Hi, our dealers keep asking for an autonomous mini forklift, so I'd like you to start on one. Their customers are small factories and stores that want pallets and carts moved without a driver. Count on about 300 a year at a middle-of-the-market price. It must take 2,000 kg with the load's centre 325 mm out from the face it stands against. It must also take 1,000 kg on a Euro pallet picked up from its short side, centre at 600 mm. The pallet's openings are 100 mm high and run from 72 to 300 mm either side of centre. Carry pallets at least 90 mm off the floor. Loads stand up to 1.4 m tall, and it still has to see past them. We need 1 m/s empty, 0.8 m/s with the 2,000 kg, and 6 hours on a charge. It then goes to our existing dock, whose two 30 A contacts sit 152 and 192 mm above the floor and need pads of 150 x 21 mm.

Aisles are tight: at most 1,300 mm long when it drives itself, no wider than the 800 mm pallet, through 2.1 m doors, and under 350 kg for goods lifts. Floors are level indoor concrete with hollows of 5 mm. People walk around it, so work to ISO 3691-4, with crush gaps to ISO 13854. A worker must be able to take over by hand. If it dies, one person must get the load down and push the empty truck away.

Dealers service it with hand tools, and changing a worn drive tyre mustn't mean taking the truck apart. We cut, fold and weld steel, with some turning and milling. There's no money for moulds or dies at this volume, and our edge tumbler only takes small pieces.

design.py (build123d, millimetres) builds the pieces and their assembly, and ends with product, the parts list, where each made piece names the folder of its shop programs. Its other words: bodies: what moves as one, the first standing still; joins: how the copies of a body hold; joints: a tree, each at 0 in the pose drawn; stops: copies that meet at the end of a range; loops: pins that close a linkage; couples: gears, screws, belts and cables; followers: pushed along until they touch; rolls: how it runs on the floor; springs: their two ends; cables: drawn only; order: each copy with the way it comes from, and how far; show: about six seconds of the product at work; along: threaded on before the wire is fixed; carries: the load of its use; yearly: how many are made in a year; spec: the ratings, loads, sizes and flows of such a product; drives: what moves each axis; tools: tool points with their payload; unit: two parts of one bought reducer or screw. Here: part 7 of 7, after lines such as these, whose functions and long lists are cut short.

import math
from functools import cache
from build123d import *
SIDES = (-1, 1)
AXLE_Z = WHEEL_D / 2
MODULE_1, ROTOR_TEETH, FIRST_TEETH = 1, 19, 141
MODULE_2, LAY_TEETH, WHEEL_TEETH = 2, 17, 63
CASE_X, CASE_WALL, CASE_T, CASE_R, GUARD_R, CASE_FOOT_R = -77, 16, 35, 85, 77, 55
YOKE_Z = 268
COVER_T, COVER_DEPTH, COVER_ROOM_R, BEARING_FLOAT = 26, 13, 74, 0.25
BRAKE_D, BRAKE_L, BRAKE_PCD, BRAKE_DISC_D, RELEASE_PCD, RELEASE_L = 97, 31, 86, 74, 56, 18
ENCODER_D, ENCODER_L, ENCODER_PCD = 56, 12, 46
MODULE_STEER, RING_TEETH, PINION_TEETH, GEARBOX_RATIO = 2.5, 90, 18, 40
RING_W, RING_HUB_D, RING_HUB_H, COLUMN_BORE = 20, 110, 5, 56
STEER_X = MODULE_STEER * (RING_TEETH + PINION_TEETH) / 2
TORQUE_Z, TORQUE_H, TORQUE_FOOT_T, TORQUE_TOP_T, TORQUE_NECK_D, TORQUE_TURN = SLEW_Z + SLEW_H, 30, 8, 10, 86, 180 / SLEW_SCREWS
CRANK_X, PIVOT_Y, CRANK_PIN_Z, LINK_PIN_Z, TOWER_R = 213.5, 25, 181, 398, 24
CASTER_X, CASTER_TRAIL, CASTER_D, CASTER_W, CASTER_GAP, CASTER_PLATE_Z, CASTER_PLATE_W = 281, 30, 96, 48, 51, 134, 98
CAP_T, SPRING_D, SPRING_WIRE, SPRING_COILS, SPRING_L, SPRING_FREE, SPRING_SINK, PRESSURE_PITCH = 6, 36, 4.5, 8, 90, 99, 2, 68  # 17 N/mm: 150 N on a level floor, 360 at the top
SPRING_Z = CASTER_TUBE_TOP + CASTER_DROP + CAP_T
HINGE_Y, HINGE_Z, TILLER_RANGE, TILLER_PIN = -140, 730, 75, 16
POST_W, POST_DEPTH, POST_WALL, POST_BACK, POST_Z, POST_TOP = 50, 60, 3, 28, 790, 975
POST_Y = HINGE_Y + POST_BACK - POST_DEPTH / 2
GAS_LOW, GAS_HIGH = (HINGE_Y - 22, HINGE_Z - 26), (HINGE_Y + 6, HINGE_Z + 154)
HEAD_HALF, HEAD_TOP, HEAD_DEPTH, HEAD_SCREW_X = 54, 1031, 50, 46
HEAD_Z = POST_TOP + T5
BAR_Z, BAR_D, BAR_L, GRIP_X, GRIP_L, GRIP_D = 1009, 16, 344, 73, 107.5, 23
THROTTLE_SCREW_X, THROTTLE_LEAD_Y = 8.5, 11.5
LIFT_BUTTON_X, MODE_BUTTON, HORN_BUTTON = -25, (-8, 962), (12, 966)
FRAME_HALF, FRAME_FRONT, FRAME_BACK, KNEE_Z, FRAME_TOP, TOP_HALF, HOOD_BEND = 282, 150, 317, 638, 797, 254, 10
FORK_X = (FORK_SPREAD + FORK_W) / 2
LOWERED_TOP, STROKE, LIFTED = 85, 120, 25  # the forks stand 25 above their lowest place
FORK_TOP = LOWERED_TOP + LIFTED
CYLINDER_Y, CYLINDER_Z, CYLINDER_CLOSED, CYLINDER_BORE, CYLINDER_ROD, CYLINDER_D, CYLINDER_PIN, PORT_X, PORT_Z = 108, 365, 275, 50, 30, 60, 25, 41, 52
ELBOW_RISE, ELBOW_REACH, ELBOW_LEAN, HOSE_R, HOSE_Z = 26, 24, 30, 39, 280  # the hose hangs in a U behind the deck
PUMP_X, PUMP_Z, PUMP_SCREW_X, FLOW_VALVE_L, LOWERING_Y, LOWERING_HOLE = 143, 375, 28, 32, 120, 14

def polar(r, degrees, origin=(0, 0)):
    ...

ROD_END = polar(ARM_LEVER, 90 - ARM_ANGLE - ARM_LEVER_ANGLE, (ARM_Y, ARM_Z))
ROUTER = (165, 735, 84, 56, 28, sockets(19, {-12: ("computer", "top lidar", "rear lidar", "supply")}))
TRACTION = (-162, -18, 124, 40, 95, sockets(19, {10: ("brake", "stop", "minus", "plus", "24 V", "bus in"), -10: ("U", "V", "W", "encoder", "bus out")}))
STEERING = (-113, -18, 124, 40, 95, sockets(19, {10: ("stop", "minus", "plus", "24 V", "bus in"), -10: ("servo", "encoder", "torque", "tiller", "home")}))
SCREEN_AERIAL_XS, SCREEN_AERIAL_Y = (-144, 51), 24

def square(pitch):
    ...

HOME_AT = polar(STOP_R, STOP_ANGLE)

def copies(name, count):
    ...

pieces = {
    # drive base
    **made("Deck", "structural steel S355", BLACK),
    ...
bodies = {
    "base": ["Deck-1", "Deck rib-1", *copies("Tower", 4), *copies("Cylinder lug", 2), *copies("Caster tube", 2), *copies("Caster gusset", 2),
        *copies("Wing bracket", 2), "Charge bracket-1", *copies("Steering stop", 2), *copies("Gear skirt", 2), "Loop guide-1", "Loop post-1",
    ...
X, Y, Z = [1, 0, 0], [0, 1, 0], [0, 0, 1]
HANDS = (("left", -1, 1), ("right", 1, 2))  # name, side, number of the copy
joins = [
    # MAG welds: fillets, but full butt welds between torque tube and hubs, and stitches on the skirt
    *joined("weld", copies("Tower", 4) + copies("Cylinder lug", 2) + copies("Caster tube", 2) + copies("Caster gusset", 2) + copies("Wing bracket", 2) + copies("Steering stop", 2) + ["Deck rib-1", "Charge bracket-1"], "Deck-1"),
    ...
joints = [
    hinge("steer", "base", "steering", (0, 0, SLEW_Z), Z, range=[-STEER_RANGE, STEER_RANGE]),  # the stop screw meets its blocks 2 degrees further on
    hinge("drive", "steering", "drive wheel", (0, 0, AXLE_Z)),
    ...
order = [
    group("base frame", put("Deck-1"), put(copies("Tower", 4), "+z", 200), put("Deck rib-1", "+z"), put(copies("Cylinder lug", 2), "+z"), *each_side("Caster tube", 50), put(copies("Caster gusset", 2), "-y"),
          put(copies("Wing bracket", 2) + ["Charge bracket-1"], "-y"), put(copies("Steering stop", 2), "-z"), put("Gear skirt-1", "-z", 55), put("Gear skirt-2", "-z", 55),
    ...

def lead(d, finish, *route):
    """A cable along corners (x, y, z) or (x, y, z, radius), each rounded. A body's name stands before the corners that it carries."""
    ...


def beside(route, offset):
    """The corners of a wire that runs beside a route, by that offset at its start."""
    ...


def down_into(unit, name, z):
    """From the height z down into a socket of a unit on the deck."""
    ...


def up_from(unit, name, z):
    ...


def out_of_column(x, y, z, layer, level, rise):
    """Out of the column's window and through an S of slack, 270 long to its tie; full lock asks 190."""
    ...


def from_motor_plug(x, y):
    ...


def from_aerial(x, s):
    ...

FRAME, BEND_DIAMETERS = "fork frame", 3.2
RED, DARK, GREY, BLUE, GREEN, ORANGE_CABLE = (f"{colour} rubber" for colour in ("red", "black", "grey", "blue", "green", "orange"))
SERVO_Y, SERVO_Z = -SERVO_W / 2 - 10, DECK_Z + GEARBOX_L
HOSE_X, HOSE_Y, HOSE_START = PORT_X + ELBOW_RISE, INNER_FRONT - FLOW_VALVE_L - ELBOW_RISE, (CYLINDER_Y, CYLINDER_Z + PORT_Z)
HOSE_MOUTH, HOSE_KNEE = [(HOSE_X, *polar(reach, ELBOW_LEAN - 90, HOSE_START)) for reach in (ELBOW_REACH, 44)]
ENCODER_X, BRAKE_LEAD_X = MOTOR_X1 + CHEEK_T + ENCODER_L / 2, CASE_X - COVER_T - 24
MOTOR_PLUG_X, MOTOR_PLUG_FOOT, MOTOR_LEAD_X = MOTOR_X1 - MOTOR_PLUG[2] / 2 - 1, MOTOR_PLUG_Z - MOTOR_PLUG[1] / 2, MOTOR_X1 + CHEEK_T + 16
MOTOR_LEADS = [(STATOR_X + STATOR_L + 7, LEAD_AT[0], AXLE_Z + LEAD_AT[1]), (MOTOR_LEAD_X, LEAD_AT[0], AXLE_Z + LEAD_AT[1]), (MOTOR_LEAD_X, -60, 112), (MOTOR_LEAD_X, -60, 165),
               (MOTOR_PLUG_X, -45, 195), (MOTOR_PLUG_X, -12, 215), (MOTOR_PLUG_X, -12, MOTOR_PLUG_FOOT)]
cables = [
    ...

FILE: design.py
    *[lead(3, DARK, *from_aerial(x, s), (52 + s * 2, 199, 579), (52 + s * 2, 197, 759), (ROUTER[0] - ROUTER[2] / 2, 197 + s * 2, 759)) for x, s in zip(SCREEN_AERIAL_XS, SIDES)],
    # drive base
    lead(5, BLUE, *up_from(TRACTION, "bus out", 450), (-162, 19, 471), *down_into(STEERING, "bus in", 482)),
    lead(7, ORANGE_CABLE, "base", (STEER_X, SERVO_Y, SERVO_Z + 55), (STEER_X, -135, SERVO_Z + 55), (-50, -135, SERVO_Z + 55), *down_into(STEERING, "servo", SERVO_Z + 55)),
    lead(5, GREEN, "base", (STEER_X, SERVO_Y, SERVO_Z + 83), (STEER_X, -135, SERVO_Z + 83), (-50, -135, SERVO_Z + 83), *down_into(STEERING, "encoder", SERVO_Z + 83)),
    lead(4, GREY, "base", (*HOME_AT, YOKE_Z + RING_W + 65), (*HOME_AT, 409), *down_into(STEERING, "home", 456)),
    # the drive motor's own leads end in its plug: Hall sensors, three phases, encoder
    *[lead(4, finish, "steering", *beside(MOTOR_LEADS, (0, y, z))) for finish, (y, z) in zip([GREEN] + 3 * [ORANGE_CABLE], square(4.1))],
    lead(4, GREEN, "steering", (ENCODER_X, ENCODER_D / 2, AXLE_Z), (ENCODER_X, 62, AXLE_Z), (ENCODER_X, 62, 200), (MOTOR_PLUG_X, 28, 215), (MOTOR_PLUG_X, 12, 232), (MOTOR_PLUG_X, 12, MOTOR_PLUG_FOOT)),
    # through the steering column, with a loop for its quarter turn each way
    lead(4, ORANGE_CABLE, *from_motor_plug(7, -14.2), *out_of_column(7, -14.2, -8, 1, -9.5, -136), (-156, -91, 448), *down_into(TRACTION, "U", 447)),
    lead(4, ORANGE_CABLE, *from_motor_plug(7, -10), *out_of_column(7, -10, -3.5, 1, -5, -152), (-146, -71, 437), *down_into(TRACTION, "V", 454)),
    lead(4, ORANGE_CABLE, *from_motor_plug(7, -5.8), *out_of_column(7, -5.8, 1, 1, -0.5, -134), *down_into(TRACTION, "W", 456)),
    lead(5, GREEN, *from_motor_plug(1, 10), *out_of_column(1, 10, -9, 1, 4, -127), (-117, -10, 473), *down_into(TRACTION, "encoder", 450)),
    lead(4, GREY, "steering", (BRAKE_LEAD_X, 0, AXLE_Z + BRAKE_D / 2), (BRAKE_LEAD_X, 0, 175), (CASE_X - COVER_T - 9, 30, 222), (CASE_X - COVER_T - 9, 88, YOKE_Z - 32), (-20, 88, YOKE_Z - 32), (-5, 8, YOKE_Z - 32),
         *out_of_column(-5, 8, -6, -1, -10, -136), (-159, -84, 446), *down_into(TRACTION, "brake", 447)),
    lead(3, GREY, "steering", (-COLUMN_BORE / 2, 0, TORQUE_Z + TORQUE_H / 2), (-9, 0, TORQUE_Z + TORQUE_H / 2), *out_of_column(-9, 0, -1, -1, -5, -105), (-91, -71, 440), *down_into(STEERING, "torque", 444)),
    # the tiller's cable bows out behind the hinge and draws straight as the tiller goes down; the bow is drawn fast to the foot
    lead(5, BLUE, "tiller", (0, POST_Y - 9, HEAD_Z + 15), (0, POST_Y + 9, HEAD_Z + 15), (0, POST_Y + 9, POST_TOP - 18), (10, POST_Y + 19, POST_TOP - 45), (10, POST_Y + 19, POST_Z - 20),
         "steering", (10, HINGE_Y + 100, POST_Z - 20), (10, HINGE_Y + 100, 700), (0, 0, 650), *out_of_column(0, 0, 10, -1, 3, -120), *down_into(STEERING, "tiller", 486)),
    *[lead(2, DARK, "tiller", (s * HEAD_HALF, POST_Y - THROTTLE_LEAD_Y, BAR_Z), (s * 20, POST_Y - THROTTLE_LEAD_Y, BAR_Z), (s * 20, POST_Y - THROTTLE_LEAD_Y, HEAD_Z + 18)) for s in SIDES],
    lead(2, DARK, "tiller", (LIFT_BUTTON_X, POST_Y - 4, HEAD_TOP - 10), (LIFT_BUTTON_X + 12, POST_Y - 16, HEAD_TOP - 11), (LIFT_BUTTON_X + 14, POST_Y - 18, HEAD_Z + 18)),
    *[lead(2, DARK, "tiller", (x, POST_Y - 20, z), (s * 3.6, POST_Y + 6.5, z), (s * 3.6, POST_Y + 6.5, HEAD_Z + 13), (s * 8, POST_Y - 9, HEAD_Z + 13)) for s, (x, z) in zip(SIDES, (MODE_BUTTON, HORN_BUTTON))],
    # thermoplastic hose DN5, 350 bar, least radius 20. Its U rolls through half the stroke, but is drawn fast to the cylinder
    lead(10, DARK, "barrel", HOSE_MOUTH, HOSE_KNEE, (*HOSE_KNEE[:2], HOSE_Z, HOSE_R), (PUMP_X, HOSE_Y, HOSE_Z, HOSE_R), FRAME, (PUMP_X, HOSE_Y, PUMP_Z - ELBOW_REACH)),
]


product = {
    "name": "Autonomous mini forklift",
    "yearly": 300,
    "pieces": pieces,
    "bodies": bodies,
    "joins": joins,
    "joints": joints,
    "loops": [{"between": ["crank", "base"], "at": [0, PIVOT_Y, CRANK_PIN_Z], "axis": X},
              {"between": ["strut rod", "steering"], "at": [0, *GAS_LOW], "axis": X},
              *[{"between": [f"{hand} link", "base"], "at": [s * CRANK_X, PIVOT_Y, LINK_PIN_Z], "axis": X} for hand, s, _ in HANDS],
              *[{"between": [f"{hand} rod", f"{hand} roller arm"], "at": [s * FORK_X, *ROD_END], "axis": X} for hand, s, _ in HANDS]],
    "stops": [{"joint": "tiller", "at": angle, "between": ["Tiller cam-1", "Tiller stop-1"]} for angle in (0, TILLER_RANGE)]
    + [{"joint": "lift", "at": end, "between": ["Cylinder rod-1", "Cylinder barrel-1"]} for end in (-LIFTED, STROKE - LIFTED)],
    "followers": [{"joint": f"{hand} switch lever", "between": [f"Switch lever-{n}", f"Tiller cam-{n}"], "toward": -1} for hand, _, n in HANDS],
    "couples": [{"follows": "layshaft", "drive": "drive", "ratio": -WHEEL_TEETH / LAY_TEETH, "between": ["Layshaft-1", "Wheel gear-1"]},
                {"follows": "drive rotor", "drive": "layshaft", "ratio": -FIRST_TEETH / ROTOR_TEETH, "between": ["Rotor shaft-1", "First gear-1"]},
                {"follows": "pinion", "drive": "steer", "ratio": -RING_TEETH / PINION_TEETH, "between": ["Steering pinion-1", "Ring gear-1"]},
                {"follows": "steering rotor", "drive": "pinion", "ratio": GEARBOX_RATIO, "between": ["Steering gearbox input-1", "Steering gearbox output-1"], "unit": True}],

    "springs": [{"copy": f"Caster spring-{n}", "from": ["base", [s * CASTER_X, -CASTER_TRAIL, SPRING_Z + SPRING_L]], "to": [f"{hand} caster", [s * CASTER_X, -CASTER_TRAIL, SPRING_Z]]} for hand, s, n in HANDS],
    "drives": [{"joint": "drive", "by": ["Drive stator-1", "Drive rotor-1"], "rated": 84, "peak": 210, "speed": 546, "brake": True},  # 3.2 N m x 27.5 x 0.95; 1 m/s; the brake gives 289 N m and holds the laden truck on 12%
               {"joint": "steer", "by": ["Steering servo case-1", "Steering servo rotor-1"], "rated": 200, "peak": 400, "speed": 90},  # 1.27 N m x 200 x 0.8; under the tiller it adds 9 times the torque that the sensor reads
               {"joint": "lift", "by": ["Cylinder barrel-1", "Cylinder rod-1"], "rated": 23500, "peak": 27500, "speed": 24, "brake": True}],  # 120 and 140 bar on 50 mm; it sinks at 25 mm/s under any load; its brake is the check valve
    "tools": [{"on": "Fork-1", "at": [0, FRAME_BACK + 325, FORK_TOP], "payload_kg": 2000}],  # rated at a load centre of 325; 1000 kg at 600, a Euro pallet taken lengthwise, which leaves 2200 N on the drive tyre at full lift and 2700 at the lowest
    "carries": [{"on": copies("Fork", 2), "newtons": 19620}],
    "rolls": {"along": [0, -1, 0], "driven_by": "drive",
              "wheels": [["drive", "Drive tyre-1"]] + [[f"{hand} {joint}", f"{piece}-{n}"] for hand, _, n in HANDS for joint, piece in (("roller", "Load roller"), ("caster wheel", "Caster wheel"))]},
    "cables": cables,
    "order": order,
    "show": [{"move": {"lift": STROKE - LIFTED}, "seconds": 1.5}, {"move": {"drive": 300}, "seconds": 1.5}, {"move": {"steer": 60}, "seconds": 0.8},
             {"move": {"steer": -60}, "seconds": 1.2}, {"move": {"steer": 0, "tiller": 50}, "seconds": 0.8}, {"move": {"tiller": 0, "drive": 0}, "seconds": 1.2}, {"move": {"lift": 0}, "seconds": 1}],
    "spec": {"size": [660, 1245, 1790], "grams": 305000, "volts": 48, "watts": 240, "run_hours": 6,  # the truck without its cart; watts is the mean draw
             "flows": [{"of": "oil", "bar": 140, "in": [HOSE_X, *polar(ELBOW_REACH - 2, ELBOW_LEAN - 90, HOSE_START)], "out": [0, CYLINDER_Y, CYLINDER_Z + PORT_Z], "bore": 4}],  # from the hose to the room under the piston
             "loads": [{"joint": "tiller", "newtons": 400}, {"in": "Cylinder barrel-1", "bar": 140}]},
}
